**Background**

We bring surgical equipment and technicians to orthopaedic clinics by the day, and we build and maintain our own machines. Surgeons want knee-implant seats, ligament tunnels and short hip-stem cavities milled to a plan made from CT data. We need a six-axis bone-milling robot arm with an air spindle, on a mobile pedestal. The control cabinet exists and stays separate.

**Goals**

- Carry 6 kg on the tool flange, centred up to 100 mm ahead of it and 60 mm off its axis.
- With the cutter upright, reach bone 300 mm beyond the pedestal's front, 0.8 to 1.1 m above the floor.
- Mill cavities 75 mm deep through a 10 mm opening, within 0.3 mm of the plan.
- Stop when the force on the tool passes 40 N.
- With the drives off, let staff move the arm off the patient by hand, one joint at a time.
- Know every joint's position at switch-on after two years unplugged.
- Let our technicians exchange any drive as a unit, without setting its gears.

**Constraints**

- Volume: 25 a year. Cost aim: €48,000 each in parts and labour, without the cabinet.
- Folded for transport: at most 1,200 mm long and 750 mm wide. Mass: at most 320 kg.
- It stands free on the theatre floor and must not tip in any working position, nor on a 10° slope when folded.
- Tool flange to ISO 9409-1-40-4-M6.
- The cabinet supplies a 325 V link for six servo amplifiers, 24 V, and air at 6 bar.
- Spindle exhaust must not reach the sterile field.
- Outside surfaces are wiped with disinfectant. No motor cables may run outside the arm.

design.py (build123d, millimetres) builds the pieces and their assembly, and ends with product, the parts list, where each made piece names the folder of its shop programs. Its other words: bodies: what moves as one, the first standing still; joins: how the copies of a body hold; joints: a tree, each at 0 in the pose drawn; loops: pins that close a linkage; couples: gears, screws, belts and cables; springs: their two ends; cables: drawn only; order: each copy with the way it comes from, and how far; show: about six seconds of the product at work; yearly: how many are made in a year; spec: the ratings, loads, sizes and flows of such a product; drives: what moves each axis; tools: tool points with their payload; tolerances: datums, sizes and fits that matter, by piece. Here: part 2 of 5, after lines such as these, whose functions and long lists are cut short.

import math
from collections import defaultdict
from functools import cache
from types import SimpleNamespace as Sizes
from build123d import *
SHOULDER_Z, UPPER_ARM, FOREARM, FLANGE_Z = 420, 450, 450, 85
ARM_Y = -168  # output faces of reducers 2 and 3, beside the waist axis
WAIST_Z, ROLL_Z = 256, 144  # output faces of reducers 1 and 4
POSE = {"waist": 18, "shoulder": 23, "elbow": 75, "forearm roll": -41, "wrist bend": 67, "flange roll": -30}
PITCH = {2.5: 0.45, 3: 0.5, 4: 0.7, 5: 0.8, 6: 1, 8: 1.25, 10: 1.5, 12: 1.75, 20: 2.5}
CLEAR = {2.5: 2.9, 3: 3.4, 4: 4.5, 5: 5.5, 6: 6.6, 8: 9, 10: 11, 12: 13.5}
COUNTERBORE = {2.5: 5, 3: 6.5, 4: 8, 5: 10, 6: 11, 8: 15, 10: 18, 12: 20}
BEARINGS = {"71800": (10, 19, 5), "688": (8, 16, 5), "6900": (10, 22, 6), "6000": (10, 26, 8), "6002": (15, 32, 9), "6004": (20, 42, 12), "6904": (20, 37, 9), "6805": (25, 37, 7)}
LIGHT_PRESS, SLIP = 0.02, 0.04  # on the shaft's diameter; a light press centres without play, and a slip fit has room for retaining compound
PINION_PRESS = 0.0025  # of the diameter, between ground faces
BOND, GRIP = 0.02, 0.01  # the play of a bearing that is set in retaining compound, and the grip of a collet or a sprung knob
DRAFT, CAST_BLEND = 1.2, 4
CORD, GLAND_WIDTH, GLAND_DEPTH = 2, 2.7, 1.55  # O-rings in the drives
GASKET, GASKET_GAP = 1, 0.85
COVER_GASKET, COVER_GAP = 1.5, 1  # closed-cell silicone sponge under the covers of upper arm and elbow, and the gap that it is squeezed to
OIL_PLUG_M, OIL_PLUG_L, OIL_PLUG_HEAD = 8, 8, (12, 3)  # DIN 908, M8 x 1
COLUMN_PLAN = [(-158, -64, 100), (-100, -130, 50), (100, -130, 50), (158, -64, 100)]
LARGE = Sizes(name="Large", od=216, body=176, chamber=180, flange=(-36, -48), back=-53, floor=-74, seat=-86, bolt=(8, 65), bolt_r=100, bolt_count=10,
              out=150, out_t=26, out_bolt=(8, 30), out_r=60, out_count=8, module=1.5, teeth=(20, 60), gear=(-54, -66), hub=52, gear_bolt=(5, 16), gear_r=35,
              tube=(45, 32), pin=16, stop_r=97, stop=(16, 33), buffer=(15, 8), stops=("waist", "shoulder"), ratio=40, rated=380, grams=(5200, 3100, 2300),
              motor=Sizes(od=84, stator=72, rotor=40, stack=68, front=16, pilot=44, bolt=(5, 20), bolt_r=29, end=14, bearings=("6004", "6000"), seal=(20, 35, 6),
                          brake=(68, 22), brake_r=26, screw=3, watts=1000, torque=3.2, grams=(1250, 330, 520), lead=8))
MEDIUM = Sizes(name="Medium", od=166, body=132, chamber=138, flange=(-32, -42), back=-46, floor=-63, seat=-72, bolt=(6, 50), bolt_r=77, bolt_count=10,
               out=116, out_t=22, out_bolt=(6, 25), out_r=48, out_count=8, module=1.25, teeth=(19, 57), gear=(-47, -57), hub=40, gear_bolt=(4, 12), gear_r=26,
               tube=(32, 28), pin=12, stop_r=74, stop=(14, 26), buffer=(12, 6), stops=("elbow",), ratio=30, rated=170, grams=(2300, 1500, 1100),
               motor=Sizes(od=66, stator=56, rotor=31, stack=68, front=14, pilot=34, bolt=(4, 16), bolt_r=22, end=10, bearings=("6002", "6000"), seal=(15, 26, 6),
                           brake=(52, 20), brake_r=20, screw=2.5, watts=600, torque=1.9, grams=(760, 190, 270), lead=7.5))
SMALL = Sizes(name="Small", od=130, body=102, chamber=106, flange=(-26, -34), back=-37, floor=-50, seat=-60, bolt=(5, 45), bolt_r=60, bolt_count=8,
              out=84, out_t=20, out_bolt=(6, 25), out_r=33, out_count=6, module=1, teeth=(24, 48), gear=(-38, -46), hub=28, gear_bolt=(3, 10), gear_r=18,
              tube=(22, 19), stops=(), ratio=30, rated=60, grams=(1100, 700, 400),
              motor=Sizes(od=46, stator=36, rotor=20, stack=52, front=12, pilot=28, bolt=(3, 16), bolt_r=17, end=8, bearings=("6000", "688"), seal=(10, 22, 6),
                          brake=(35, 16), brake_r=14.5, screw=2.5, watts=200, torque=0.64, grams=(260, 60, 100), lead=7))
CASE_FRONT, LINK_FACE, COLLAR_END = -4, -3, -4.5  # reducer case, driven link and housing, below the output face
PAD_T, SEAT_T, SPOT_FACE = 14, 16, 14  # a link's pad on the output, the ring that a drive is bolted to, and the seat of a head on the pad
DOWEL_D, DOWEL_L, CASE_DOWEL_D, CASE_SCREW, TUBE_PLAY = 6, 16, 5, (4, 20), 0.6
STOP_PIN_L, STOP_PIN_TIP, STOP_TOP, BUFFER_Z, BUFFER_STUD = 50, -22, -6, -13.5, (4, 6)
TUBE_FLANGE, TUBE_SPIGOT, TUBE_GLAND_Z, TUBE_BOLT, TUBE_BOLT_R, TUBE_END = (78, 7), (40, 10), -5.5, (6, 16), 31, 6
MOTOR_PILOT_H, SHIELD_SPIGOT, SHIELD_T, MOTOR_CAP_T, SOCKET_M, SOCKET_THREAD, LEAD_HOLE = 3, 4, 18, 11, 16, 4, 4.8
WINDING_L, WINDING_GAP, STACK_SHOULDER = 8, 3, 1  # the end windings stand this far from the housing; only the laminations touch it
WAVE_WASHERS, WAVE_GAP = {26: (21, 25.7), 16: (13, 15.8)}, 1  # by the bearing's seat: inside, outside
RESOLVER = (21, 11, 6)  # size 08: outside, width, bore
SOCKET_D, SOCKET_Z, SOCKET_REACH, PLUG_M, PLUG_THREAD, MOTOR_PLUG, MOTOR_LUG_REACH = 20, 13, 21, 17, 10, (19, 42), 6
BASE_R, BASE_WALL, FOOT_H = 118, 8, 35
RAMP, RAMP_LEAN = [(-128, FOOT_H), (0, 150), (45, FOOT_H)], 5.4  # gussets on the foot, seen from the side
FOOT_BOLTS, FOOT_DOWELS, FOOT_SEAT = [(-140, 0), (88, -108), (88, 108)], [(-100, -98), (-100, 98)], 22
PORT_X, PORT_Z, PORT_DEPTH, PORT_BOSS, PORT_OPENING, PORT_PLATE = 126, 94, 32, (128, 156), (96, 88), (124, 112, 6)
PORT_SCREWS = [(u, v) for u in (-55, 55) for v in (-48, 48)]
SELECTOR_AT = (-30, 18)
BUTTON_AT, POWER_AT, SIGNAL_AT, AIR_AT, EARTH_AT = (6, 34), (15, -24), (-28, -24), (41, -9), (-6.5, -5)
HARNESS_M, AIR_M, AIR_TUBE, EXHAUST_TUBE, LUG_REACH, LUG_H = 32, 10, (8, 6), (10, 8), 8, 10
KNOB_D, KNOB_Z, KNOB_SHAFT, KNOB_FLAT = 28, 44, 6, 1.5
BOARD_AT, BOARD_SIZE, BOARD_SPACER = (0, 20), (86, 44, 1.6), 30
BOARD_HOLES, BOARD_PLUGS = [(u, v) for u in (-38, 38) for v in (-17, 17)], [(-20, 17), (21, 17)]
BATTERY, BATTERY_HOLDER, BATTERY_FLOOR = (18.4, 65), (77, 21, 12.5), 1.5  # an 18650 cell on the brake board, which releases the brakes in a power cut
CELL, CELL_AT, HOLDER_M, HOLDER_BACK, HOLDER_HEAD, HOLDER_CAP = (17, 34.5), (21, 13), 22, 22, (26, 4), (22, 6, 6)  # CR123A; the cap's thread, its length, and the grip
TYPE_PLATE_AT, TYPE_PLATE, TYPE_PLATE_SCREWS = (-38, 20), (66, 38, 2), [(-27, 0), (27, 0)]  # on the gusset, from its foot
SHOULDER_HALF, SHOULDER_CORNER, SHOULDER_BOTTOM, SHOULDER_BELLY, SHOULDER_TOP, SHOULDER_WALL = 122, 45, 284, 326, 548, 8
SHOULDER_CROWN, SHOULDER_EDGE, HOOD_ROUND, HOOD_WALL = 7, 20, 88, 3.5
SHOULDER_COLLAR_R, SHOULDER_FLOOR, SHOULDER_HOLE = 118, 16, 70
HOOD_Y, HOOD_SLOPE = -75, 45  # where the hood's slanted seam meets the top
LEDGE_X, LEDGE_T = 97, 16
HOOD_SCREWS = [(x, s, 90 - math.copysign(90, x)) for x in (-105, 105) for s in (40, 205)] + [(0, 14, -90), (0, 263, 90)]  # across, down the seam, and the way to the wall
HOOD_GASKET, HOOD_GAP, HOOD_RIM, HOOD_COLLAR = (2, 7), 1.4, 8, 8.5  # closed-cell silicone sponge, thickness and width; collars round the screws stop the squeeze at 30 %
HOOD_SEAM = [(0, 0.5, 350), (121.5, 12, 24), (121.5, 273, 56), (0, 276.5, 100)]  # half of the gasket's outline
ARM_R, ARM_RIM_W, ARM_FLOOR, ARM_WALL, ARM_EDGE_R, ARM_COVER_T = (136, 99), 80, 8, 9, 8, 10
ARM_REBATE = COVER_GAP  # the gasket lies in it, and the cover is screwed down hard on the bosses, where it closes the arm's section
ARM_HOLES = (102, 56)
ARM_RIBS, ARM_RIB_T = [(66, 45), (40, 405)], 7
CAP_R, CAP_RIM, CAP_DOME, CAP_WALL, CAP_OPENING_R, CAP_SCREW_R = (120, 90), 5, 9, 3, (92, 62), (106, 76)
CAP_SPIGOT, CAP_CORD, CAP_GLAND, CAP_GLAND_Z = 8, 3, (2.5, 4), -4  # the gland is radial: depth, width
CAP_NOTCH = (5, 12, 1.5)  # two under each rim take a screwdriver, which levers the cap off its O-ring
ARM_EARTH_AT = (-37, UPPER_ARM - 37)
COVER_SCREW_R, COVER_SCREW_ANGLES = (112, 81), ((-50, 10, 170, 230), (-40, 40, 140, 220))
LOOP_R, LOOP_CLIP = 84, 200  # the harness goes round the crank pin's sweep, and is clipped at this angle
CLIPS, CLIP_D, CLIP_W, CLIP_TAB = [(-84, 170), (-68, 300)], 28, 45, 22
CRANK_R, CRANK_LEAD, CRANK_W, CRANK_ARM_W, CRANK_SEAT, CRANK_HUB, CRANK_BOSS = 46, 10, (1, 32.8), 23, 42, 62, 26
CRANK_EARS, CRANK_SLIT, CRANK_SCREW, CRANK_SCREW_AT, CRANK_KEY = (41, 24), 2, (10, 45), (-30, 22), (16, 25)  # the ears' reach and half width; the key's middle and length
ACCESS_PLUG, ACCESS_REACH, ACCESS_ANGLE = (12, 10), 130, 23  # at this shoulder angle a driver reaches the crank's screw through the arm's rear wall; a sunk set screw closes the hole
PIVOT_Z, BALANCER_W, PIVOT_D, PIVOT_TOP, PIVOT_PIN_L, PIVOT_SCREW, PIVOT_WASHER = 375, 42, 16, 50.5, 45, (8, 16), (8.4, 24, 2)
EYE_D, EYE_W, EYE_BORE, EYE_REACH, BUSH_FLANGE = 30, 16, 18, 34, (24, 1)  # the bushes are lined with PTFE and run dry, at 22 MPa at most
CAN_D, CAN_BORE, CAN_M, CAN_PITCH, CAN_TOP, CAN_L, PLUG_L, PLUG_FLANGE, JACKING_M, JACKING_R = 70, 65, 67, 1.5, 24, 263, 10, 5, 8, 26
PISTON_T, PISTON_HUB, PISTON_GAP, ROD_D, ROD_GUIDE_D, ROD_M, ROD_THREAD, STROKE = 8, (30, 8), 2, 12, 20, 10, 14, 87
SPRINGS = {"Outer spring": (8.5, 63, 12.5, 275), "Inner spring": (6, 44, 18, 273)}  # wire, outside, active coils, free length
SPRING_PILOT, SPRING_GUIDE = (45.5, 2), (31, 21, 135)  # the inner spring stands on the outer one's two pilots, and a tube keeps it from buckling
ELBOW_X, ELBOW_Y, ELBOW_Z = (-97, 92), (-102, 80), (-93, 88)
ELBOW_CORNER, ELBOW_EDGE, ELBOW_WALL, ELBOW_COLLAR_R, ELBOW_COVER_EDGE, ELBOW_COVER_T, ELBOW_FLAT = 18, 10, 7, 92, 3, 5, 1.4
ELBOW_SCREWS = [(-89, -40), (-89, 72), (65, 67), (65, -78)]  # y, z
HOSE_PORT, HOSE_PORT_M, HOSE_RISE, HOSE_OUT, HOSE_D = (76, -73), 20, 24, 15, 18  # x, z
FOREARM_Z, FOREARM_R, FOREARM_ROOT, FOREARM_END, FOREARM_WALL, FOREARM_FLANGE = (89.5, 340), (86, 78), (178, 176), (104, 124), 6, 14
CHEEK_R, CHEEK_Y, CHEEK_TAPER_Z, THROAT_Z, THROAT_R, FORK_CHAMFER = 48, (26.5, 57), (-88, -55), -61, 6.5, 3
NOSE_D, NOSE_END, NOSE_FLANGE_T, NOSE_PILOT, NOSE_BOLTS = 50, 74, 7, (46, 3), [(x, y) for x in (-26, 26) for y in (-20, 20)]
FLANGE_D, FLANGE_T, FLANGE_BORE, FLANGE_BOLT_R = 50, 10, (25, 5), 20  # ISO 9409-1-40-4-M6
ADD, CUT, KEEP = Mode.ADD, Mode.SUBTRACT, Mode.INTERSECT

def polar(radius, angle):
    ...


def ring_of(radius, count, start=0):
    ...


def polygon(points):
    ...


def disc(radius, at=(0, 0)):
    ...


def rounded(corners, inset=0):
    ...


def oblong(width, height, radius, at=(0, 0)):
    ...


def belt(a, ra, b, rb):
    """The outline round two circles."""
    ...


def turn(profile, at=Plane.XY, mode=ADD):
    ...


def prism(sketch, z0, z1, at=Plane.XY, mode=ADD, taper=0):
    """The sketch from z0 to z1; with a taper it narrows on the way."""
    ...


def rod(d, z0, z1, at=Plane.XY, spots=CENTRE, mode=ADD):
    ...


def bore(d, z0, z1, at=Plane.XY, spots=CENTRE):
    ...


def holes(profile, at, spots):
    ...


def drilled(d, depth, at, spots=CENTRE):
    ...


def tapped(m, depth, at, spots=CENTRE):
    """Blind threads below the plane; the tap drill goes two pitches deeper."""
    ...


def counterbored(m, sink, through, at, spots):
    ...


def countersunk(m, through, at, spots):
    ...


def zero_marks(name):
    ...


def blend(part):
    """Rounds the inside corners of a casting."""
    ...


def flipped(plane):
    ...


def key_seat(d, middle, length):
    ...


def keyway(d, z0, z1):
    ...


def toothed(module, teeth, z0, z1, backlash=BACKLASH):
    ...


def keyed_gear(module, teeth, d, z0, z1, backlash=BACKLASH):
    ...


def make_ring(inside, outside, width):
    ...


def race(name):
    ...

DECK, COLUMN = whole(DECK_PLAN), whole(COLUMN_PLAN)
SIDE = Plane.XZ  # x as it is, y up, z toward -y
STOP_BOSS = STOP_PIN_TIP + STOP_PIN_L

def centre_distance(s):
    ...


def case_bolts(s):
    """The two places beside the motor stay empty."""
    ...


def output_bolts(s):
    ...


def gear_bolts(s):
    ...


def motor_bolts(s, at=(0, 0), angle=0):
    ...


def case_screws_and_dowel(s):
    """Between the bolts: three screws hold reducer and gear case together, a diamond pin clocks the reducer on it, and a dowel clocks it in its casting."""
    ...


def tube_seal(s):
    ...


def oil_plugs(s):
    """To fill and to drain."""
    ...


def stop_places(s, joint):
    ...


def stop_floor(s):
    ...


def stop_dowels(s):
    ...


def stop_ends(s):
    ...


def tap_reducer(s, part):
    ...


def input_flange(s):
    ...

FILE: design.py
def make_reducer_case(s):
    screws, dowel = case_screws_and_dowel(s)
    with BuildPart() as case:
        turn([(s.out + 0.1, CASE_FRONT), (s.body, CASE_FRONT, 1), (s.body, s.flange[0]), (s.od - 1, s.flange[0]), (s.od - 1, s.flange[1]), (s.chamber - 3 * SLIP, s.flange[1]),
              (s.chamber - 3 * SLIP, s.back, 0.5), (input_flange(s) + 0.1, s.back), (input_flange(s) + 0.1, s.back + 3), (s.out + 0.1, s.back + 3),
              (s.out + 0.1, -s.out_t), (s.out + 8.1, -s.out_t), (s.out + 8.1, -10), (s.out + 0.1, -10)])
        bore(CLEAR[s.bolt[0]], *s.flange, spots=case_bolts(s))
        bore(CLEAR[CASE_SCREW[0]], *s.flange, spots=screws)
        bore(CASE_DOWEL_D, *s.flange, spots=dowel)
        for place in (place for joint in s.stops for place in stop_places(s, joint)):
            bore(CASE_DOWEL_D, 0, -DOWEL_L / 2, Plane(place), stop_dowels(s))
        tap_reducer(s, "case")
    return case.part


def make_reducer_output(s):
    with BuildPart() as output:
        turn([(s.tube[0] + TUBE_PLAY, 0), (s.out - SLIP, 0, 0.5), (s.out - SLIP, -10.05), (s.out + 8, -10.05), (s.out + 8, 0.05 - s.out_t), (s.tube[0] + TUBE_PLAY, 0.05 - s.out_t)])
        bore(tube_seal(s)[1], 0, -tube_seal(s)[2])
        bore(DOWEL_D, 0, -DOWEL_L / 2, spots=[(s.out_r, 0)])
        tap_reducer(s, "output")
    return output.part


def make_reducer_input(s):
    with BuildPart() as hub:
        turn([(s.tube[0] + 2, -s.out_t), (s.out, -s.out_t), (s.out, s.back + 3.05), (input_flange(s), s.back + 3.05), (input_flange(s), s.gear[0]),
              (s.hub - SLIP, s.gear[0]), (s.hub - SLIP, s.gear[1], 0.5), (s.tube[0] + 2, s.gear[1])])
        tap_reducer(s, "input")
    return hub.part


def gear_case_profile(s):
    top, gland = s.flange[1], s.chamber + 2 * GLAND_WIDTH
    seat = [(s.tube[1], s.seat, 1), (s.od - 0.1, s.seat, 1), (s.od - 0.1, top, 0.5), (gland, top), (gland, top - GLAND_DEPTH), (s.chamber, top - GLAND_DEPTH, 0.3), (s.chamber, s.floor)]
    if s is LARGE:
        spigot, depth = TUBE_SPIGOT
        return seat + [(spigot, s.floor, 1), (spigot, s.floor - depth), (s.tube[1], s.floor - depth)]
    return [(s.tube[0], s.seat, 0.5), *seat[1:], (s.tube[0], s.floor, 0.5)]


def make_gear_case(s):
    motor, (screws, dowel) = (centre_distance(s), 0), case_screws_and_dowel(s)
    with BuildPart() as case:
        turn(gear_case_profile(s))
        bore(CLEAR[s.bolt[0]], s.seat, s.flange[1], spots=case_bolts(s))
        tapped(CASE_SCREW[0], CASE_SCREW[1] - (s.flange[0] - s.flange[1]) + 1.5, Plane.XY.offset(s.flange[1]), screws)
        bore(CASE_DOWEL_D, s.seat, s.flange[1], spots=dowel)
        bore(s.motor.pilot, s.seat, s.floor, spots=[motor])
        bore(CLEAR[s.motor.bolt[0]], s.seat, s.floor, spots=motor_bolts(s, motor))
        bore(OIL_PLUG_M, s.seat, s.floor, spots=oil_plugs(s))
        if s is LARGE:
            bore(TUBE_BOLT[0], s.seat, s.floor, spots=TUBE_BOLTS)
            bore(DOWEL_D, s.seat, s.floor, spots=TUBE_DOWELS)
    return case.part


TUBE_BOLTS, TUBE_DOWELS = ring_of(TUBE_BOLT_R, 8, 22.5), ring_of(TUBE_BOLT_R, 2)


def cable_tube_profile(s):
    outside, inside = s.tube
    if s is LARGE:
        top, end, spigot, gland = s.floor + TUBE_FLANGE[1], s.floor - TUBE_SPIGOT[1] + 0.5, TUBE_SPIGOT[0] - SLIP, TUBE_SPIGOT[0] - 2 * GLAND_DEPTH
        low, high = (s.floor + TUBE_GLAND_Z + side * GLAND_WIDTH / 2 for side in (-1, 1))
        return [(inside, end, 1), (spigot, end, 0.5), (spigot, low), (gland, low), (gland, high), (spigot, high), (spigot, s.floor), (TUBE_FLANGE[0], s.floor), (TUBE_FLANGE[0], top),
                (outside, top), (outside, CRANK_W[0], 0.5), (CRANK_SEAT - SLIP, CRANK_W[0]), (CRANK_SEAT - SLIP, CRANK_W[1], 0.5), (inside, CRANK_W[1], 1)]
    return [(inside, s.seat, 0.7), (outside - SLIP, s.seat, 0.4), (outside - SLIP, s.floor), (outside + 3, s.floor), (outside + 3, s.floor + 2), (outside, s.floor + 2), (outside, TUBE_END, 0.4), (inside, TUBE_END, 0.7)]


def make_cable_tube(s):
    with BuildPart() as tube:
        turn(cable_tube_profile(s))
        if s is LARGE:
            countersunk(TUBE_BOLT[0], TUBE_FLANGE[1], Plane.XY.offset(s.floor + TUBE_FLANGE[1]), TUBE_BOLTS)
            bore(DOWEL_D, s.floor, s.floor + TUBE_FLANGE[1], spots=TUBE_DOWELS)
            key_seat(CRANK_SEAT, *CRANK_KEY)
    return tube.part


def make_centre_gear(s):
    m, width = s.gear_bolt[0], s.gear[0] - s.gear[1]
    with BuildPart() as gear:
        toothed(s.module, s.teeth[1], 0, width)
        turn([(0, 0), (s.hub + 1, 0), (s.hub, 0.5), (s.hub, width - 0.5), (s.hub + 1, width), (0, width)], mode=CUT)
        counterbored(m, m + 0.5, width, flipped(Plane.XY), gear_bolts(s))
    return gear.part


def pinion_z(s):
    """From the motor's face."""
    return s.gear[1] - s.seat - 1, s.gear[0] - s.seat


def pinion_seat(s):
    return round(s.motor.end * (1 + PINION_PRESS), 3)


def pinion_key(s):
    """Middle and length."""
    z0, z1 = pinion_z(s)
    return (z0 + z1) / 2, 6 if z1 - z0 < 10 else z1 - z0 - 3


def make_pinion(s):
    with BuildPart() as pinion:
        keyed_gear(s.module, s.teeth[0], s.motor.end, *pinion_z(s))
    return pinion.part


def make_buffer(s):
    (d, height), (m, stud) = s.buffer, BUFFER_STUD
    with BuildPart() as buffer:
        turn([(0, -stud), (m, -stud), (m, 0), (d, 0), (d, height, 1), (0, height)])
    return buffer.part


def stop_outline(s):
    return oblong(*s.stop, 1)


def stop_notch(s):
    return oblong(s.stop[0] + 12, COUNTERBORE[s.out_bolt[0]] + 0.5, 4.5)


def make_stop_block(s):
    """It stands on the reducer's flange; the pin presses a buffer against its end, and two spring pins, which give way to the holes' distance, share the shear."""
    height = STOP_TOP - s.flange[0]
    with BuildPart() as block:
        prism(stop_outline(s), 0, height)
        prism(stop_notch(s), stop_floor(s), height, mode=CUT)
        bore(CLEAR[s.out_bolt[0]], 0, height)
        drilled(CASE_DOWEL_D, DOWEL_L / 2 + 1, flipped(Plane.XY), stop_dowels(s))
        for end in stop_ends(s):
            bore(BUFFER_STUD[0], 0, -s.stop[1] / 2, end)
    return block.part


def drive_seat(s, at, mouth):
    """The bore, shoulder and threads of a casting that take a drive."""
    turn([(0, s.seat), (s.od, s.seat), (s.od, mouth - 1), (s.od + 2, mouth), (0, mouth)], at, CUT)
    tapped(s.bolt[0], SEAT_T + 2, at.offset(s.seat), case_bolts(s))
    drilled(CASE_DOWEL_D, DOWEL_L / 2 + 1, at.offset(s.seat), case_screws_and_dowel(s)[1])


def drive_passage(s, at, z0, z1):
    """The cored opening in a drive's seat, with a notch for the motor."""
    rod(s.chamber + 2, z0, z1, at)
    rod(s.motor.od + 4, z0, z1, at, [(centre_distance(s), 0)])


def output_seat(s, at):
    """The recess, bolt holes, and holes for the diamond pin and the stop pin of a link on a reducer's output."""
    turn([(0, 0), (s.out, 0), (s.out, LINK_FACE + 0.5), (s.out + 1, LINK_FACE), (0, LINK_FACE)], at, CUT)
    clear = CLEAR[s.out_bolt[0]]
    holes([(0, 0), (clear, 0), (clear, PAD_T), (SPOT_FACE, PAD_T), (SPOT_FACE, PAD_T + 3), (0, PAD_T + 3)], at, output_bolts(s))
    bore(DOWEL_D, 0, PAD_T + 3, at, [(s.out_r, 0)])
    if s.stops:
        bore(s.pin, LINK_FACE, STOP_BOSS + 3, at, [(-s.stop_r, 0)])


# ================================================================ motors; z = 0 is the mounting face
def motor_stations(s):
    m = s.motor
    stator = -m.front - WINDING_GAP
    brake = stator - m.stack - 2 - m.brake[1]
    end = brake - SHIELD_SPIGOT
    return Sizes(stator=stator, rotor=stator - WINDING_L, brake=brake, end=end, back=end - SHIELD_T, cap=end - SHIELD_T - MOTOR_CAP_T,
                 rotor_seat=BEARINGS[m.bearings[0]][0] + 2, brake_seat=BEARINGS[m.bearings[1]][0] + 2)


def case_screws(s):
    return ring_of((s.motor.od + s.motor.stator) / 4, 3, 60)


def brake_screws(s):
    return ring_of(s.motor.brake_r, 2, 90)


def earth_screw(s):
    return [(0.5 - s.motor.brake_r, 0)]


def brake_key(s):
    return motor_stations(s).brake + s.motor.brake[1] - 5, 8


def motor_housing_profile(s):
    m, z = s.motor, motor_stations(s)
    _, seat, width = BEARINGS[m.bearings[0]]
    (_, seal, seal_w), room = m.seal, m.stator - 2 * STACK_SHOULDER
    return [(seal, MOTOR_PILOT_H, 0.3), (m.pilot - SLIP, MOTOR_PILOT_H, 0.5), (m.pilot - SLIP, 0), (m.od, 0, 1), (m.od, z.end, 0.3), (m.stator, z.end, 0.3), (m.stator, z.rotor),
            (room, z.rotor), (room, -m.front), (seat + BOND, -m.front, 0.5), (seat + BOND, width - m.front), (seal - 3, width - m.front), (seal - 3, MOTOR_PILOT_H - seal_w),
            (seal, MOTOR_PILOT_H - seal_w)]


def make_motor_housing(s):
    m, z = s.motor, motor_stations(s)
    with BuildPart() as housing:
        turn(motor_housing_profile(s))
        tapped(m.bolt[0], m.bolt[1] - (s.floor - s.seat) + 2 * PITCH[m.bolt[0]], Plane.XY, motor_bolts(s))
        tapped(m.screw, 7, flipped(Plane.XY.offset(z.end)), case_screws(s))
    return housing.part


def motor_shaft_profile(s):
    m, z = s.motor, motor_stations(s)
    front, (rear, _, width) = BEARINGS[m.bearings[0]][0], BEARINGS[m.bearings[1]]
    step, tip = pinion_z(s)
    return [(0, tip), (pinion_seat(s), tip, 0.4), (pinion_seat(s), step), (front, step, 0.3), (front, -m.front), (front + 5, -m.front), (front + 5, z.rotor), (z.rotor_seat, z.rotor),
            (z.rotor_seat, z.brake + m.brake[1], 0.3), (z.brake_seat, z.brake + m.brake[1]), (z.brake_seat, z.brake, 0.3), (rear, z.brake), (rear, z.back + RESOLVER[1], 0.3),
            (RESOLVER[2], z.back + RESOLVER[1]), (RESOLVER[2], z.back, 0.4), (0, z.back)]


def make_motor_shaft(s):
    with BuildPart() as shaft:
        turn(motor_shaft_profile(s))
        key_seat(s.motor.end, *pinion_key(s))
        key_seat(motor_stations(s).brake_seat, *brake_key(s))
    return shaft.part


def motor_shield_profile(s):
    m, z = s.motor, motor_stations(s)
    _, seat, width = BEARINGS[m.bearings[1]]
    lip = round(race(m.bearings[1])) + 2
    return [(seat, z.brake, 0.3), (m.stator - SLIP, z.brake, 0.5), (m.stator - SLIP, z.end), (m.od, z.end), (m.od, z.back), (RESOLVER[0], z.back, 0.3), (RESOLVER[0], z.back + RESOLVER[1]),
            (lip, z.back + RESOLVER[1]), (lip, z.brake - width - WAVE_GAP), (seat, z.brake - width - WAVE_GAP)]


def make_motor_shield(s):
    m, z = s.motor, motor_stations(s)
    with BuildPart() as shield:
        turn(motor_shield_profile(s))
        counterbored(m.screw, 12, z.brake - z.back, flipped(Plane.XY.offset(z.back)), brake_screws(s))
        bore(CLEAR[m.screw], z.back, z.end, spots=case_screws(s))
        bore(LEAD_HOLE, z.back, z.brake, spots=[(m.brake_r, 0)])  # the leads of stator, thermistors and brake
        tapped(2.5, 5, flipped(Plane.XY.offset(z.back)), earth_screw(s))
    return shield.part


def motor_cap_profile(s):
    m, z = s.motor, motor_stations(s)
    return [(SOCKET_M, z.cap), (m.od, z.cap, 0.3), (m.od, z.back), (m.stator - 2, z.back), (m.stator - 2, z.cap + SOCKET_THREAD), (SOCKET_M, z.cap + SOCKET_THREAD)]


def make_motor_cap(s):
    z = motor_stations(s)
    with BuildPart() as cap:
        turn(motor_cap_profile(s))
        bore(CLEAR[s.motor.screw], z.cap, z.back, spots=case_screws(s))
    return cap.part


def make_stator(s):
    """The lamination stack with an end winding on each side."""
    m, z = s.motor, motor_stations(s)
    end, inside, outside = z.stator - m.stack, m.rotor + 3, m.stator - 2 * WINDING_GAP
    with BuildPart() as stator:
        turn([(inside, z.stator, 1), (outside, z.stator, 1), (outside, z.rotor), (m.stator - SLIP, z.rotor), (m.stator - SLIP, end + WINDING_L), (outside, end + WINDING_L), (outside, end, 1),
              (inside, end, 1), (inside, end + WINDING_L), (m.rotor + 1, end + WINDING_L), (m.rotor + 1, z.rotor), (inside, z.rotor)])
    return stator.part


def make_rotor(s):
    m, z = s.motor, motor_stations(s)
    with BuildPart() as rotor:
        rod(m.rotor, z.rotor, z.stator - m.stack + WINDING_L)
        bore(z.rotor_seat + SLIP, 0, z.end)
    return rotor.part


def make_brake(s):
    m, z = s.motor, motor_stations(s)
    d, length = m.brake
    with BuildPart() as brake:
        turn([(z.brake_seat + 7, z.brake + 3), (z.brake_seat + 4, z.brake + 3), (z.brake_seat + 4, z.brake), (d, z.brake), (d, z.brake + length), (z.brake_seat + 7, z.brake + length), (z.brake_seat + 7, z.brake + length - 3),
              (d - 8, z.brake + length - 3), (d - 8, z.brake + length - 6), (z.brake_seat + 7, z.brake + length - 6)])
        bore(m.screw, z.brake, z.brake + 8, spots=brake_screws(s))
        prism(belt((m.brake_r, 0), LEAD_HOLE / 2, (d, 0), LEAD_HOLE / 2), z.brake, z.brake + length, mode=CUT)
    return brake.part


def make_brake_disc(s):
    m, z = s.motor, motor_stations(s)
    top = z.brake + m.brake[1]
    with BuildPart() as hub:
        rod(z.brake_seat + 6, top - 10, top)
        rod(2 * m.brake_r - 5, top - 5.9, top - 3.1)
        bore(z.brake_seat + SLIP, top - 10, top)
        keyway(z.brake_seat, top - 10, top)
    return hub.part


def make_wave_washer(seat):
    # The room that its three waves fill when fitted; free, it stands twice as high
    return make_ring(*WAVE_WASHERS[seat], WAVE_GAP)


def make_resolver_stator():
    return make_ring(13.4, RESOLVER[0] - SLIP, RESOLVER[1])


def make_resolver_rotor():
    return make_ring(RESOLVER[2] + SLIP, 12.8, RESOLVER[1] - 0.5)


def make_motor_lug():
    with BuildPart() as lug:
        prism(belt((0, 0), 2.4, (0, MOTOR_LUG_REACH), 1.2), 0, 0.5)
        rod(2.4, MOTOR_LUG_REACH - 3, MOTOR_LUG_REACH, Plane.ZX, [(1.2, 0)])
        bore(2.7, 0, 0.5)
    return lug.part


def make_angled_socket():
    with BuildPart() as body:
        turn([(0, SOCKET_THREAD), (SOCKET_M, SOCKET_THREAD), (SOCKET_M, 0), (SOCKET_D, 0), (SOCKET_D, -SOCKET_Z - SOCKET_D / 2, 2), (0, -SOCKET_Z - SOCKET_D / 2)])
        rod(PLUG_M, 0, SOCKET_REACH, Plane.YZ, [(0, -SOCKET_Z)])
    return body.part


def make_motor_plug():
    d, length = MOTOR_PLUG
    with BuildPart() as plug:
        turn([(PLUG_M, 0), (d, 0), (d, length - 12), (12, length, 1), (0, length), (0, PLUG_THREAD), (PLUG_M, PLUG_THREAD)])
    return plug.part


# ================================================================ links
# Each drive's plane in the link that houses it, and its output's plane in the link that is bolted to it.
WAIST = Plane((0, 0, WAIST_Z), x_dir=(-1, 0, 0), z_dir=(0, 0, 1))
SHOULDER_DRIVE = Plane((0, ARM_Y, SHOULDER_Z), x_dir=(0, 0, 1), z_dir=(0, -1, 0))
SHOULDER_OUTPUT = Plane((0, ARM_Y, 0), x_dir=(0, 0, 1), z_dir=(0, -1, 0))
ELBOW_DRIVE = Plane((0, ARM_Y, 0), x_dir=(-1, 0, 0), z_dir=(0, -1, 0))
ELBOW_OUTPUT = Plane((0, ARM_Y, UPPER_ARM), x_dir=(-1, 0, 0), z_dir=(0, -1, 0))
ROLL = Plane.XY.offset(ROLL_Z)
SLOPE = math.tan(math.radians(DRAFT))

ZERO_MARKS = {name: [Plane(at, z_dir=out) for at, out in marks] for name, marks in {
    "Base": [((0, BASE_R, WAIST_Z - 12), (0, 1, 0))],
    "Shoulder": [((0, BASE_R, WAIST_Z + 5), (0, 1, 0)), ((0, ARM_Y + 12, SHOULDER_Z + SHOULDER_COLLAR_R), (0, 0, 1))],
    "Upper arm": [((0, ARM_Y - LINK_FACE, z), (0, 1, 0)) for z in (SHOULDER_COLLAR_R + 6, UPPER_ARM - ELBOW_COLLAR_R - 6)],
    "Elbow": [((0, ARM_Y + 12, 0.5 - ELBOW_COLLAR_R), (0, 0, -1)), ((0, -FOREARM_R[0] - 5, ELBOW_Z[1]), (0, 0, 1))],
    "Forearm": [((0, -FOREARM_R[0], FOREARM_Z[0] + 6), (0, -1, 0))],
    "Wrist fork": [((0, CHEEK_Y[0] + 5, CHEEK_R), (0, 0, 1))],
    "Nose": [((0, NOSE_D / 2, z), (0, 1, 0)) for z in (CHEEK_R + 5, NOSE_END - 8)],
    "Tool flange": [((0, FLANGE_D / 2, FLANGE_Z - FLANGE_T / 2), (0, 1, 0))]}.items()}
# The bodies and rooms of the castings take the foundry's machining stock as an argument.

# ---------------------------------------------------------------- base
BASE_TOP = WAIST_Z + COLLAR_END
PORT = Plane((PORT_X, 0, PORT_Z), x_dir=(0, 1, 0), z_dir=(1, 0, 0))
TYPE_PLANE = Plane(Pos(0, COLUMN_PLAN[1][1] + FOOT_H * SLOPE, FOOT_H) * Rot(90 - RAMP_LEAN, 0, 0) * Pos(*TYPE_PLATE_AT))
BOARD_SPOTS = [(BOARD_AT[0] + u, BOARD_AT[1] + v) for u, v in BOARD_HOLES]


def base_body(stock=0):
    top, ridge = BASE_TOP + stock, RAMP[1][1]
    with BuildPart() as gussets:
        prism(rounded(COLUMN, FOOT_H * SLOPE), FOOT_H, ridge, taper=RAMP_LEAN)
        prism(polygon(RAMP), -200, 200, SIDE, KEEP)
    with BuildPart() as body:
        prism(rounded(COLUMN, -stock * SLOPE), -stock, FOOT_H, taper=DRAFT)
        turn([(0, -stock), (2 * (BASE_R + (BASE_TOP + stock) * SLOPE), -stock), (2 * (BASE_R - stock * SLOPE), top), (0, top)])
        blend(body.part)
        add(gussets.part)
        prism(oblong(60, PORT_BOSS[0], 6, (PORT_X + 5 - 30, 0)), FOOT_H - 5, PORT_BOSS[1], taper=DRAFT)
    return body.part


def base_room(stock=0):
    seat, inside = WAIST_Z + LARGE.seat, 2 * (BASE_R - BASE_WALL)
    with BuildPart() as room:
        turn([(0, -stock), (inside + 2 * BASE_TOP * SLOPE, -stock), (inside + 4, seat - SEAT_T), (0, seat - SEAT_T)])
        fillet(room.faces().sort_by(Axis.Z)[-1].edges(), CAST_BLEND)
        drive_passage(LARGE, WAIST, LARGE.seat - SEAT_T, LARGE.seat + stock)
        rod(LARGE.od - 2 * stock, seat + stock, BASE_TOP + stock)
    return room.part


def port_face():
    return oblong(PORT_BOSS[0] + 30, PORT_BOSS[1] - FOOT_H + 12, 11, (0, (PORT_BOSS[1] + FOOT_H + 14) / 2 - PORT_Z))


def make_base():
    with BuildPart() as base:
        add(base_body())
        add(base_room(), mode=CUT)
        drive_seat(LARGE, WAIST, COLLAR_END)
        counterbored(12, FOOT_H + 1 - FOOT_SEAT, FOOT_H + 1, Plane.XY.offset(FOOT_H + 1), FOOT_BOLTS)
        drilled(8, 14, flipped(Plane.XY), FOOT_DOWELS)
        prism(port_face(), 0, 10, PORT, CUT)
        prism(oblong(*PORT_OPENING, 9), -PORT_DEPTH, 0, PORT, CUT)
        tapped(4, 10, PORT, PORT_SCREWS)
        tapped(3, 5.5, TYPE_PLANE, TYPE_PLATE_SCREWS)
        zero_marks("Base")
    return base.part


def make_connector_plate():
    with BuildPart() as plate:
        prism(oblong(*PORT_PLATE[:2], 8), 0, PORT_PLATE[2])
        for d, spots in ((CLEAR[4], PORT_SCREWS), (HARNESS_M + 0.5, [POWER_AT, SIGNAL_AT]), (AIR_M, [AIR_AT]), (HOLDER_M, [CELL_AT]), (10.5, [SELECTOR_AT]), (12.5, [BUTTON_AT]), (4, [EARTH_AT]), (3, BOARD_SPOTS)):
            bore(d, 0, PORT_PLATE[2], spots=spots)
    return plate.part


def make_connector_gasket():
    with BuildPart() as gasket:
        prism(oblong(*PORT_PLATE[:2], 8), 0, GASKET)
        prism(oblong(*PORT_OPENING, 9), 0, GASKET, mode=CUT)
        bore(CLEAR[4], 0, GASKET, spots=PORT_SCREWS)
    return gasket.part


def make_type_plate():
    with BuildPart() as plate:
        prism(oblong(*TYPE_PLATE[:2], 3), 0, TYPE_PLATE[2])
        bore(CLEAR[3], 0, TYPE_PLATE[2], spots=TYPE_PLATE_SCREWS)
    return plate.part


def make_board():
    with BuildPart() as board:
        prism(oblong(*BOARD_SIZE[:2], 2), 0, BOARD_SIZE[2])
        bore(3.2, 0, BOARD_SIZE[2], spots=BOARD_HOLES)
    return board.part


def make_battery_holder():
    """Its sides reach just past the cell's middle, so that the cell snaps in."""
    (d, length), (long, wide, height) = BATTERY, BATTERY_HOLDER
    with BuildPart() as holder:
        prism(oblong(long, wide, 1), 0, height)
        bore(d, -length / 2, length / 2, Plane.YZ, [(0, BATTERY_FLOOR + d / 2)])
    return holder.part


def make_brake_battery():
    d, length = BATTERY
    with BuildPart() as battery:
        rod(d, -length / 2, length / 2, Plane.YZ, [(0, BATTERY_FLOOR + d / 2)])
    return battery.part


def make_board_spacer():
    with BuildPart() as spacer:
        prism(polygon(ring_of(3.15, 6)), 0, BOARD_SPACER)
        rod(3, -5, 0)
        bore(3, BOARD_SPACER - 8, BOARD_SPACER)
    return spacer.part


def flatted(d):
    """The section of the selector's shaft."""
    return (disc(d / 2) & oblong(2 * d, 2 * d, 1, (KNOB_FLAT - d, 0))).face()


@cache
def make_panel_part(body, depth, thread, length, shaft=0):
    """A switch or socket that comes through the plate from behind; z = 0 is the plate's back."""
    with BuildPart() as part:
        rod(body, -depth, 0)
        rod(thread, 0, length)
        if shaft:
            rod(KNOB_SHAFT, length, shaft - KNOB_D / 2)
            prism(flatted(KNOB_SHAFT), shaft - KNOB_D / 2, shaft)
    return part.part


@cache
def make_panel_nut(thread, flats, height):
    with BuildPart() as nut:
        prism(polygon(ring_of(flats / math.sqrt(3), 6)), 0, height)
        bore(thread, 0, height)
    return nut.part


def make_knob():
    with BuildPart() as knob:
        Sphere(KNOB_D / 2)
        prism(flatted(KNOB_SHAFT - GRIP), -KNOB_D / 2, 0, mode=CUT)
    return knob.part


def make_earth_lug():
    with BuildPart() as lug:
        prism(belt((0, 0), 4, (LUG_REACH, 0), 2.5), 0, 1)
        rod(4.5, 0, LUG_H, spots=[(LUG_REACH, 0)])
        bore(4.3, 0, 1)
    return lug.part


# The cell's holder; z = 0 is the plate's outside. The springs that touch the cell's ends are left out
CELL_FLOOR = 2 - PORT_PLATE[2] - HOLDER_BACK
CELL_TOP = CELL_FLOOR + CELL[1]


def make_cell_holder():
    (head, height), (thread, length, _), back = HOLDER_HEAD, HOLDER_CAP, -PORT_PLATE[2] - HOLDER_BACK
    with BuildPart() as holder:
        turn([(0, back), (HOLDER_M - 2, back, 1), (HOLDER_M - 2, -PORT_PLATE[2]), (HOLDER_M, -PORT_PLATE[2]), (HOLDER_M, 0), (head, 0), (head, height, 0.5), (thread, height),
              (thread, height + length, 0.6), (CELL[0] + 0.5, height + length, 0.5), (CELL[0] + 0.5, CELL_FLOOR), (0, CELL_FLOOR)])
    return holder.part


def make_cell():
    with BuildPart() as cell:
        turn([(0, CELL_FLOOR), (CELL[0], CELL_FLOOR, 0.5), (CELL[0], CELL_TOP - 1, 0.5), (6, CELL_TOP - 1), (6, CELL_TOP), (0, CELL_TOP)])
    return cell.part


def make_cell_cap():
    (head, height), (thread, length, grip) = HOLDER_HEAD, HOLDER_CAP
    top = height + length + grip
    with BuildPart() as cap:
        turn([(thread, height), (head, height), (head, top, 1), (0, top), (0, CELL_TOP), (6, CELL_TOP), (6, top - 3), (thread, top - 3)])
        prism(oblong(head + 2, 2, 0.5), top - 1.5, top, mode=CUT)  # for a coin
    return cap.part


def make_air_inlet():
    with BuildPart() as inlet:
        prism(polygon(ring_of(8, 6)), 0, 6)
        turn([(0, -PORT_PLATE[2] - 8), (AIR_TUBE[0], -PORT_PLATE[2] - 8), (AIR_TUBE[0], -PORT_PLATE[2]), (AIR_M, -PORT_PLATE[2]), (AIR_M, 0), (11, 0), (11, 16, 1), (0, 16)])
        bore(AIR_TUBE[1], -20, 20)
    return inlet.part


# ---------------------------------------------------------------- shoulder
HOOD = Plane((0, HOOD_Y, SHOULDER_TOP), x_dir=(1, 0, 0), z_dir=(0, math.sin(math.radians(HOOD_SLOPE)), math.cos(math.radians(HOOD_SLOPE))))
HOOD_SPOTS = [(x, s) for x, s, _ in HOOD_SCREWS]
HOOD_SEAT = 6


def hood_bosses():
    return [belt((x, s), 8, tuple(Vector(x, s) + polar(30, angle))[:2], 8) for x, s, angle in HOOD_SCREWS]


@cache
def shoulder_block(wall=0):
    """The outside of shoulder and hood together, or the face a wall further in."""
    half, waist, r = SHOULDER_HALF, SHOULDER_HALF * (1 - SLOPE), SHOULDER_CORNER
    plan = [(-half, -waist, r), (0, -half, 100), (half, -waist, r), (half, waist, r), (0, half, 100), (-half, waist, r)]
    wide, eaves = half + 0.2, SHOULDER_TOP - SHOULDER_CROWN
    front = [(-wide, 200, 20), (wide, 200, 20), (wide, eaves, SHOULDER_EDGE), (0, SHOULDER_TOP + 1, 500), (-wide, eaves, SHOULDER_EDGE)]
    side = [(-200, 200, 20), (wide, 200, 20), (wide, SHOULDER_TOP + 0.5, HOOD_ROUND), (-200, SHOULDER_TOP + 0.5, 20)]
    belly = [(-200, SHOULDER_BOTTOM, 20), (BASE_R + 12, SHOULDER_BOTTOM, 45), (157, SHOULDER_BELLY - 14, 45), (157, 600, 20), (-200, 600, 20)]
    with BuildPart() as block:
        revolve(SIDE * (rounded(belly, wall) & polygon([(0, 0), (300, 0), (300, 700), (0, 700)])).face(), Axis.Z)
        prism(rounded(plan, wall), 200, 600, mode=KEEP)
        prism(rounded(front, wall), -200, 200, SIDE, KEEP)
        prism(rounded(side, wall), -200, 200, Plane.YZ, KEEP)
    return block.part


def shoulder_body(stock=0):
    with BuildPart() as body:
        add(shoulder_block())
        split(bisect_by=HOOD.offset(stock), keep=Keep.BOTTOM)
        rod(2 * BASE_R, LINK_FACE - stock, SHOULDER_BELLY - WAIST_Z, WAIST)
        rod(2 * SHOULDER_COLLAR_R, LARGE.seat, COLLAR_END + stock, SHOULDER_DRIVE)
        blend(body.part)
    return body.part


def shoulder_room(stock=0):
    inner_y = ARM_Y - LARGE.seat + SEAT_T
    with BuildPart() as room:
        add(shoulder_block(SHOULDER_WALL))
        rod(2 * (BASE_R - SHOULDER_WALL - 1), SHOULDER_FLOOR, SHOULDER_BELLY - WAIST_Z, WAIST)
        prism(polygon([(-200, inner_y), (200, inner_y), (200, -200), (-200, -200)]), SHOULDER_BOTTOM + 10, 600, mode=CUT)
        for side in (-1, 1):  # ledges for the hood's screws
            prism(polygon([(side * LEDGE_X, -100), (side * 200, -100), (side * 200, 400), (side * LEDGE_X, 400)]), -LEDGE_T, 200, HOOD, CUT)
        for boss in hood_bosses()[-2:]:
            prism(boss, -LEDGE_T, 200, HOOD, CUT)
        prism(belt((-LARGE.stop_r, 0), LARGE.pin, (-BASE_R - 20, 0), LARGE.pin), 0, STOP_BOSS, WAIST, CUT)
        drive_passage(LARGE, SHOULDER_DRIVE, LARGE.seat - SEAT_T - 1, LARGE.seat + stock)
        rod(LARGE.od - 2 * stock, LARGE.seat + stock, COLLAR_END + stock, SHOULDER_DRIVE)
        rod(SHOULDER_HOLE, LINK_FACE - stock, SHOULDER_FLOOR, WAIST)
    return room.part


def make_shoulder():
    with BuildPart() as shoulder:
        add(shoulder_body())
        add(shoulder_room(), mode=CUT)
        drive_seat(LARGE, SHOULDER_DRIVE, COLLAR_END)
        output_seat(LARGE, WAIST)
        tapped(5, 11, HOOD, HOOD_SPOTS)
        zero_marks("Shoulder")
    return shoulder.part


def make_shoulder_hood():
    """Its rim is as thick as the casting's wall."""
    with BuildPart() as room:
        add(shoulder_block(HOOD_WALL))
        split(bisect_by=HOOD.offset(HOOD_GAP + HOOD_RIM), keep=Keep.TOP)
        add(shoulder_block(SHOULDER_WALL))
        for boss in hood_bosses():
            prism(boss, 0, 200, HOOD, CUT)
    with BuildPart() as hood:
        add(shoulder_block())
        split(bisect_by=HOOD.offset(HOOD_GAP), keep=Keep.TOP)
        add(room.part, mode=CUT)
        rod(HOOD_COLLAR, 0, HOOD_GAP, HOOD, HOOD_SPOTS)
        counterbored(5, 200 - HOOD_SEAT, 200, HOOD.offset(200), HOOD_SPOTS)
    return hood.part


def make_hood_gasket():
    (thickness, width), seam = HOOD_GASKET, HOOD_SEAM + [(-x, s, r) for x, s, r in reversed(HOOD_SEAM) if x]
    with BuildPart() as gasket:
        prism(rounded(seam), 0, thickness)
        prism((rounded(seam, width) - hood_bosses()).face(), 0, thickness, mode=CUT)
        bore(HOOD_COLLAR + 0.5, 0, thickness, spots=HOOD_SPOTS)
    return gasket.part


# ---------------------------------------------------------------- upper arm
ARM = SIDE.offset(-ARM_Y)
ARM_ENDS = [(0, 0), (0, UPPER_ARM)]
ARM_FLOOR_W = LINK_FACE + ARM_FLOOR
ARM_PAD_W, PIVOT_BOSS_W = PAD_T + 2, CRANK_W[1]
CRANK_ACCESS = Plane(Rot(0, ACCESS_ANGLE, 0) * SHOULDER_OUTPUT.location * SIDE.location * Pos(*CRANK_SCREW_AT, ACCESS_REACH))
COVER_SCREWS = [(x + u, z + v) for (x, z), r, angles in zip(ARM_ENDS, COVER_SCREW_R, COVER_SCREW_ANGLES) for u, v in (polar(r, a) for a in angles)]
CLIP_PLACES = [Pos(*polar(LOOP_R, LOOP_CLIP)) * Rot(0, 0, LOOP_CLIP - 180), *(Pos(*spot) for spot in CLIPS)]
CLIP_SCREWS = [tuple((place * Pos(-CLIP_TAB, 0)).position)[:2] for place in CLIP_PLACES]


def cap_screws(end):
    return ring_of(CAP_SCREW_R[end], 3, (-90, 90)[end])


def arm_outline(inset=0):
    return belt(ARM_ENDS[0], ARM_R[0] - inset, ARM_ENDS[1], ARM_R[1] - inset)


def wall_boss(spot, reach=36):
    """A boss that runs from a screw out into the wall."""
    middle = (0, min(max(spot[1], 0), UPPER_ARM))
    way = (Vector(spot) - Vector(middle)).normalized()
    return belt(spot, 7, tuple(Vector(spot) + way * reach)[:2], 7)


def arm_body(stock=0):
    with BuildPart() as body:
        prism(arm_outline(-stock * SLOPE), ARM_RIM_W + stock, LINK_FACE - stock, ARM, taper=DRAFT)
        fillet(body.faces().sort_by(Axis.Y)[-1].edges(), 0.5 + stock)
    return body.part


def stand(outline, height, stock=0):
    """A boss, pad or rib that rises from the arm's floor, with draft."""
    loft([ARM.offset(w) * Face(outline.outer_wire().offset_2d(0.2 + (height - w) * 0.03)) for w in (0, height + stock)], ruled=True, mode=CUT)


def arm_room(stock=0):
    pad, (rib_foot, rib_head) = ARM_PAD_W, ARM_RIBS
    with BuildPart() as room:
        prism(arm_outline(ARM_WALL - 1 - stock * math.tan(math.radians(2))), ARM_RIM_W + stock, ARM_FLOOR_W, ARM, taper=2)
        fillet(room.faces().sort_by(Axis.Y)[-1].edges(), 4)
        for spot in COVER_SCREWS:
            stand(wall_boss(spot), ARM_RIM_W + 1, stock)
        for spot in CLIP_SCREWS:
            stand(wall_boss(spot), CLIP_W)
        stand(belt(ARM_ENDS[0], LARGE.out / 2 + 5, (0, -ARM_R[0]), 20), pad)
        stand(belt(ARM_ENDS[1], MEDIUM.out / 2 + 5, (ARM_R[1], UPPER_ARM), 16), pad)
        stand(belt((0, -LARGE.stop_r), LARGE.pin, (0, -ARM_R[0]), LARGE.pin), STOP_BOSS)
        stand(belt((MEDIUM.stop_r, UPPER_ARM), MEDIUM.pin, (ARM_R[1], UPPER_ARM), MEDIUM.pin), STOP_BOSS)
        stand(disc(15, (0, PIVOT_Z)), PIVOT_BOSS_W, stock)
        stand(belt((-rib_head[0], PIVOT_Z), ARM_RIB_T / 2, (rib_head[0], PIVOT_Z), ARM_RIB_T / 2), pad - 2)
        for side in (-1, 1):
            stand(belt((side * rib_foot[0], rib_foot[1]), ARM_RIB_T / 2, (side * rib_head[0], rib_head[1]), ARM_RIB_T / 2), pad - 1)
    return room.part


def make_upper_arm():
    with BuildPart() as arm:
        add(arm_body())
        add(arm_room(), mode=CUT)
        for size, plane, hole in zip((LARGE, MEDIUM), (SHOULDER_OUTPUT, ELBOW_OUTPUT), ARM_HOLES):
            output_seat(size, plane)
            bore(hole, 0, PAD_T + 3, plane)
        prism((arm_outline(-1) - arm_outline(ARM_WALL)).face(), ARM_RIM_W - ARM_REBATE, ARM_RIM_W, ARM, CUT)
        tapped(5, 13, ARM.offset(ARM_RIM_W), COVER_SCREWS)
        tapped(5, 11, ARM.offset(CLIP_W), CLIP_SCREWS)
        drilled(PIVOT_D, PIVOT_PIN_L - (PIVOT_TOP - PIVOT_BOSS_W) + 1, ARM.offset(PIVOT_BOSS_W), [(0, PIVOT_Z)])
        tapped(4, 7, ARM.offset(ARM_PAD_W), [ARM_EARTH_AT])
        bore(ACCESS_PLUG[0], -ACCESS_PLUG[1] - 2, 4, CRANK_ACCESS)
        zero_marks("Upper arm")
    return arm.part


def make_arm_gasket():
    with BuildPart() as gasket:
        prism(arm_outline(0.5), 0, COVER_GASKET)
        prism(arm_outline(ARM_WALL), 0, COVER_GASKET, mode=CUT)
    return gasket.part


def make_arm_cover():
    top = ARM_COVER_T
    with BuildPart() as cover:
        prism(arm_outline(), 0, top)
        fillet(cover.faces().sort_by(Axis.Z)[-1].edges(), ARM_EDGE_R)
        counterbored(5, 5.5, top, Plane.XY.offset(top), COVER_SCREWS)
        for end, (x, z) in enumerate(ARM_ENDS):
            opening = 2 * CAP_OPENING_R[end]
            holes([(0, 0), (opening, 0), (opening, top - 1), (opening + 2, top), (0, top)], Plane.XY, [(x, z)])
            tapped(4, 6.6, Plane((x, z, top)), cap_screws(end))
    return cover.part


def cap_dome(radius, rim, height):
    return Face(Wire([Edge.make_three_point_arc((0, 0, height), (radius / 2, 0, height - (height - rim) / 4), (radius, 0, rim)),
                      *Wire.make_polygon([(radius, 0, rim), (radius, 0, 0), (0, 0, 0), (0, 0, height)], close=False).edges()]))


def make_cap(end):
    radius, (depth, width) = CAP_R[end], CAP_GLAND
    spigot, gland = 2 * CAP_OPENING_R[end] - 0.6, 2 * (CAP_OPENING_R[end] - depth)
    inside, near, far = gland - 2 * CAP_WALL, CAP_GLAND_Z + width / 2, CAP_GLAND_Z - width / 2
    with BuildPart() as cap:
        revolve(cap_dome(radius, CAP_RIM, CAP_DOME), Axis.Z)
        fillet(cap.edges().filter_by(GeomType.CIRCLE).filter_by(Plane.XY).sort_by(Axis.Z)[-1], 3)
        turn([(inside, 0), (spigot, 0), (spigot, near), (gland, near), (gland, far), (spigot, far), (spigot, -CAP_SPIGOT, 0.6), (inside, -CAP_SPIGOT)])
        revolve(cap_dome(inside / 2, CAP_RIM - 2, CAP_DOME - 4), Axis.Z, mode=CUT)
        counterbored(4, CAP_DOME - 2.5, CAP_DOME, Plane.XY.offset(CAP_DOME), cap_screws(end))
        with PolarLocations(radius, 2, (30, 210)[end], 240):
            Box(2 * CAP_NOTCH[0], CAP_NOTCH[1], 2 * CAP_NOTCH[2], mode=CUT)
    return cap.part


def make_cable_clip():
    middle = CLIP_D / 2 + 1.5
    with BuildPart() as clip:
        rod(2 * middle, -6, 6, SIDE, [(0, middle)])
        prism(polygon([(0, -6), (0, 6), (-CLIP_TAB - 6, 6), (-CLIP_TAB - 6, -6)]), 0, 2)
        bore(CLIP_D, -6, 6, SIDE, [(0, middle)])
        bore(CLEAR[5], 0, 2, spots=[(-CLIP_TAB, 0)])
    return clip.part


# ---------------------------------------------------------------- balancer; z = 0 is the pivot in the upper arm
CAN_END = -CAN_TOP - CAN_L
REST_SPAN = PIVOT_Z - CRANK_R  # from pivot to crank pin at their nearest
PISTON_TOP = -CAN_TOP - PLUG_L - PISTON_GAP
SPRING_SEAT = CAN_END + PLUG_L
CRANK_PIN = Vector(polar(CRANK_R, 90 - CRANK_LEAD - POSE["shoulder"]))
SPAN = (CRANK_PIN - Vector(0, PIVOT_Z)).length
DRAWN = SPAN - REST_SPAN  # how far the rod is pulled out
# The springs are wound with opposite hands, and a press holds them short while the nose and the tube go on
SPRING_FITTED = round(PISTON_TOP - PISTON_T - DRAWN - SPRING_SEAT, 2)
SPRING_RISE = dict(zip(SPRINGS, (0, SPRING_PILOT[1])))  # of both seats
RELIEF = 3


def can_thread(face, way):
    """The thread in one end of the tube, with its relief."""
    end, relief = face + way * PLUG_L, face + way * (PLUG_L + RELIEF)
    return [(CAN_D, face), (CAN_M, face, 0.3), (CAN_M, end), (CAN_M + 0.4, end), (CAN_M + 0.4, relief), (CAN_BORE, relief)]


def plug_thread(face, way):
    """The thread of a cap whose flange bears at this z, with its relief."""
    return [(CAN_M - 2.4, face), (CAN_M - 2.4, face + way * RELIEF), (CAN_M, face + way * RELIEF), (CAN_M, face + way * PLUG_L, 1.2)]


CAN = can_thread(-CAN_TOP, -1) + can_thread(CAN_END, 1)[::-1]
CAN_HEAD = [(0, EYE_D / 2 + 1), (EYE_D + 6, EYE_D / 2 + 1), (EYE_D + 6, PLUG_FLANGE - CAN_TOP), (CAN_D, PLUG_FLANGE - CAN_TOP, 1), (CAN_D, -CAN_TOP), *plug_thread(-CAN_TOP, -1), (0, -CAN_TOP - PLUG_L)]
CAN_NOSE = [(ROD_D, CAN_END - PLUG_FLANGE, 0.5), (CAN_D, CAN_END - PLUG_FLANGE, 1), (CAN_D, CAN_END), *plug_thread(CAN_END, 1), (ROD_D, SPRING_SEAT, 0.5)]
PISTON_STEP, PISTON_END = (PISTON_TOP - PISTON_T - reach for reach in (SPRING_PILOT[1], PISTON_HUB[1]))
PISTON = [(ROD_M, PISTON_TOP), (CAN_BORE - 0.2, PISTON_TOP, 1), (CAN_BORE - 0.2, PISTON_TOP - PISTON_T, 0.5), (SPRING_PILOT[0], PISTON_TOP - PISTON_T),
          (SPRING_PILOT[0], PISTON_STEP, 0.5), (PISTON_HUB[0], PISTON_STEP), (PISTON_HUB[0], PISTON_END, 1), (ROD_M, PISTON_END)]
ROD_END = EYE_REACH - REST_SPAN
ROD_STEP = SPRING_SEAT + STROKE  # this shoulder ends the stroke on the nose
PULL_ROD = [(0, PISTON_TOP - 0.5), (ROD_M, PISTON_TOP - 0.5, 1), (ROD_M, PISTON_END + RELIEF), (ROD_M - 2.2, PISTON_END + RELIEF), (ROD_M - 2.2, PISTON_END),
            (ROD_GUIDE_D, PISTON_END), (ROD_GUIDE_D, ROD_STEP, 1), (ROD_D - 0.06, ROD_STEP), (ROD_D - 0.06, ROD_END), (ROD_M - 2.2, ROD_END), (ROD_M - 2.2, ROD_END - RELIEF),
            (ROD_M, ROD_END - RELIEF), (ROD_M, ROD_END - ROD_THREAD, 1), (0, ROD_END - ROD_THREAD)]
GUIDE_TUBE = [(SPRING_GUIDE[1], 0, 0.5), (SPRING_PILOT[0], 0), (SPRING_PILOT[0], SPRING_PILOT[1], 0.5), (SPRING_GUIDE[0], SPRING_PILOT[1]), (SPRING_GUIDE[0], SPRING_GUIDE[2], 2),
              (SPRING_GUIDE[1], SPRING_GUIDE[2], 1)]
EYE_FACES = (BALANCER_W - EYE_W / 2, BALANCER_W + EYE_W / 2)
EYE_BUSH = [(PIVOT_D + SLIP, EYE_FACES[0] - BUSH_FLANGE[1], 0.3), (BUSH_FLANGE[0], EYE_FACES[0] - BUSH_FLANGE[1]), (BUSH_FLANGE[0], EYE_FACES[0]), (EYE_BORE + LIGHT_PRESS, EYE_FACES[0]),
            (EYE_BORE + LIGHT_PRESS, EYE_FACES[1], 0.3), (PIVOT_D + SLIP, EYE_FACES[1])]
NOSE_PIN_HOLES = ring_of(20, 2)  # for a pin spanner
JACKING_HOLES = ring_of(JACKING_R, 2)  # two service bolts in the head push the piston out, so that the balancer goes on and off its pins unloaded
CRANK_AT = polar(CRANK_R, -CRANK_LEAD)


@cache
def make_turned(*profile):
    with BuildPart() as piece:
        turn(profile)
    return piece.part


def make_balancer_tube():
    return make_turned(*CAN)


def make_balancer_head():
    with BuildPart() as head:
        turn(CAN_HEAD)
        for side in (-1, 1):
            prism(oblong(60, 20, 1, (0, side * (EYE_W / 2 + 10))), PLUG_FLANGE - CAN_TOP, EYE_D, mode=CUT)
        bore(EYE_BORE, -EYE_W, EYE_W, SIDE)
        bore(JACKING_M, -CAN_TOP - PLUG_L, 0, spots=JACKING_HOLES)
    return head.part


def make_balancer_nose():
    with BuildPart() as nose:
        turn(CAN_NOSE)
        drilled(5, 5, flipped(Plane.XY.offset(CAN_END - PLUG_FLANGE)), NOSE_PIN_HOLES)
    return nose.part


def make_piston():
    return make_turned(*PISTON)


def make_pull_rod():
    return make_turned(*PULL_ROD)


def make_spring_guide():
    return make_turned(*GUIDE_TUBE)


def make_eye_bush():
    return make_turned(*EYE_BUSH)


def eye_outline():
    return (belt((0, 0), EYE_D / 2, (0, EYE_REACH), 8) & oblong(2 * EYE_D, 2 * EYE_REACH, 1)).face()


def make_rod_eye():
    with BuildPart() as eye:
        prism(eye_outline(), -EYE_W / 2, EYE_W / 2, SIDE)
        bore(EYE_BORE, -EYE_W, EYE_W, SIDE)
        tapped(ROD_M, ROD_THREAD + 3, Plane.XY.offset(EYE_REACH))
    return eye.part


def make_spring(name):
    wire, outside, *_ = SPRINGS[name]
    return make_ring(outside - 2 * wire, outside, SPRING_FITTED - 2 * SPRING_RISE[name])


def crank_outline(arm=True):
    """The hub with the ears of its clamp, and the arm."""
    reach, half = CRANK_EARS
    hub = belt((0, 0), CRANK_HUB / 2, CRANK_AT, CRANK_BOSS / 2) if arm else disc(CRANK_HUB / 2)
    outline = (hub + oblong(reach, 2 * half, 2, (-reach / 2, 0))).face()
    return outline.fillet_2d(6.5, [v for v in outline.vertices() if abs(abs(v.Y) - half) < 0.01 and 2 - reach + 0.01 < v.X < 0])


def make_crank():
    """Its arm passes over the heads of the output's bolts. A key clocks it on the tube, and the slit hub grips with 330 N m."""
    (m, _), (reach, half) = CRANK_SCREW, CRANK_EARS
    with BuildPart() as crank:
        prism(crank_outline(False), CRANK_W[0], CRANK_ARM_W)
        prism(crank_outline(), CRANK_ARM_W, CRANK_W[1])
        turn([(0, CRANK_W[1]), (PIVOT_D, CRANK_W[1]), (PIVOT_D, PIVOT_TOP, 0.5), (0, PIVOT_TOP)], Plane((*CRANK_AT, 0)))
        bore(CRANK_SEAT, *CRANK_W)
        keyway(CRANK_SEAT, *CRANK_W)
        tapped(PIVOT_SCREW[0], PIVOT_SCREW[1], Plane.XY.offset(PIVOT_TOP), [CRANK_AT])
        bore(m, 0, -CRANK_HUB, SIDE, [CRANK_SCREW_AT])
        bore(CLEAR[m], 0, CRANK_HUB, SIDE, [CRANK_SCREW_AT])
        prism(polygon([(0, -CRANK_SLIT / 2), (0, CRANK_SLIT / 2), (-reach, CRANK_SLIT / 2), (-reach, -CRANK_SLIT / 2)]), *CRANK_W, mode=CUT)
    return crank.part


def make_pivot_pin():
    with BuildPart() as pin:
        turn([(0, -PIVOT_PIN_L), (PIVOT_D - BOND, -PIVOT_PIN_L, 1.6), (PIVOT_D - BOND, 0, 0.5), (0, 0)])
        tapped(PIVOT_SCREW[0], PIVOT_SCREW[1], Plane.XY)
    return pin.part


# ---------------------------------------------------------------- elbow
ELBOW_TOP = Plane.YZ.offset(ELBOW_X[1])
HOSE_PLANE = Plane((HOSE_PORT[0], ELBOW_Y[0] + 2, HOSE_PORT[1]), x_dir=(1, 0, 0), z_dir=(0, -1, 0))
ELBOW_WALLS = [Plane((ELBOW_X[0], 0, 0), x_dir=(0, 1, 0), z_dir=(-1, 0, 0)), flipped(Plane.XY.offset(ELBOW_Z[0] + ELBOW_FLAT)), flipped(SIDE.offset(ELBOW_FLAT - ELBOW_Y[1]))]
ELBOW_INNER_Y = ARM_Y - MEDIUM.seat + SEAT_T

ELBOW_INNER_Z = ROLL_Z + SMALL.seat - 12


def elbow_outline(inset=0, front=ELBOW_Z[1]):
    (y0, y1), z0, r = ELBOW_Y, ELBOW_Z[0], ELBOW_CORNER
    return rounded([(y0, z0, r), (y1, z0, r), (y1, front, r), (y0, front, r)], inset)


def elbow_body(stock=0):
    """The front is cast proud by its draft and milled flat; the far side and the back have flats to lie on."""
    outline = elbow_outline(front=ELBOW_Z[1] + 4)
    with BuildPart() as body:
        prism(outline, 0, ELBOW_X[0], Plane.YZ, taper=DRAFT)
        fillet(body.faces().sort_by(Axis.X)[0].edges(), ELBOW_EDGE)
        prism(outline, 0, ELBOW_X[1] + 8, Plane.YZ, taper=DRAFT)
        split(bisect_by=SIDE.offset(ELBOW_FLAT - ELBOW_Y[1]))
        split(bisect_by=Plane.XY.offset(ELBOW_Z[0] + ELBOW_FLAT))
        rod(2 * ELBOW_COLLAR_R - 1, MEDIUM.seat - 8, COLLAR_END + stock, ELBOW_DRIVE)
        blend(body.part)
        split(bisect_by=ELBOW_TOP.offset(stock), keep=Keep.BOTTOM)
    return body.part


def elbow_opening(inset=0):
    y1, z0 = ELBOW_Y[1] - ELBOW_WALL - 1, ELBOW_Z[0] + ELBOW_WALL + 1
    return rounded([(ELBOW_INNER_Y, z0, 8), (y1, z0, 8), (y1, ELBOW_INNER_Z, 8), (ELBOW_INNER_Y, ELBOW_INNER_Z, 8)], inset)


def elbow_bosses():
    return [belt((y, z), 7, (y + 20, z + math.copysign(20, z)), 7) for y, z in ELBOW_SCREWS if y > 0]
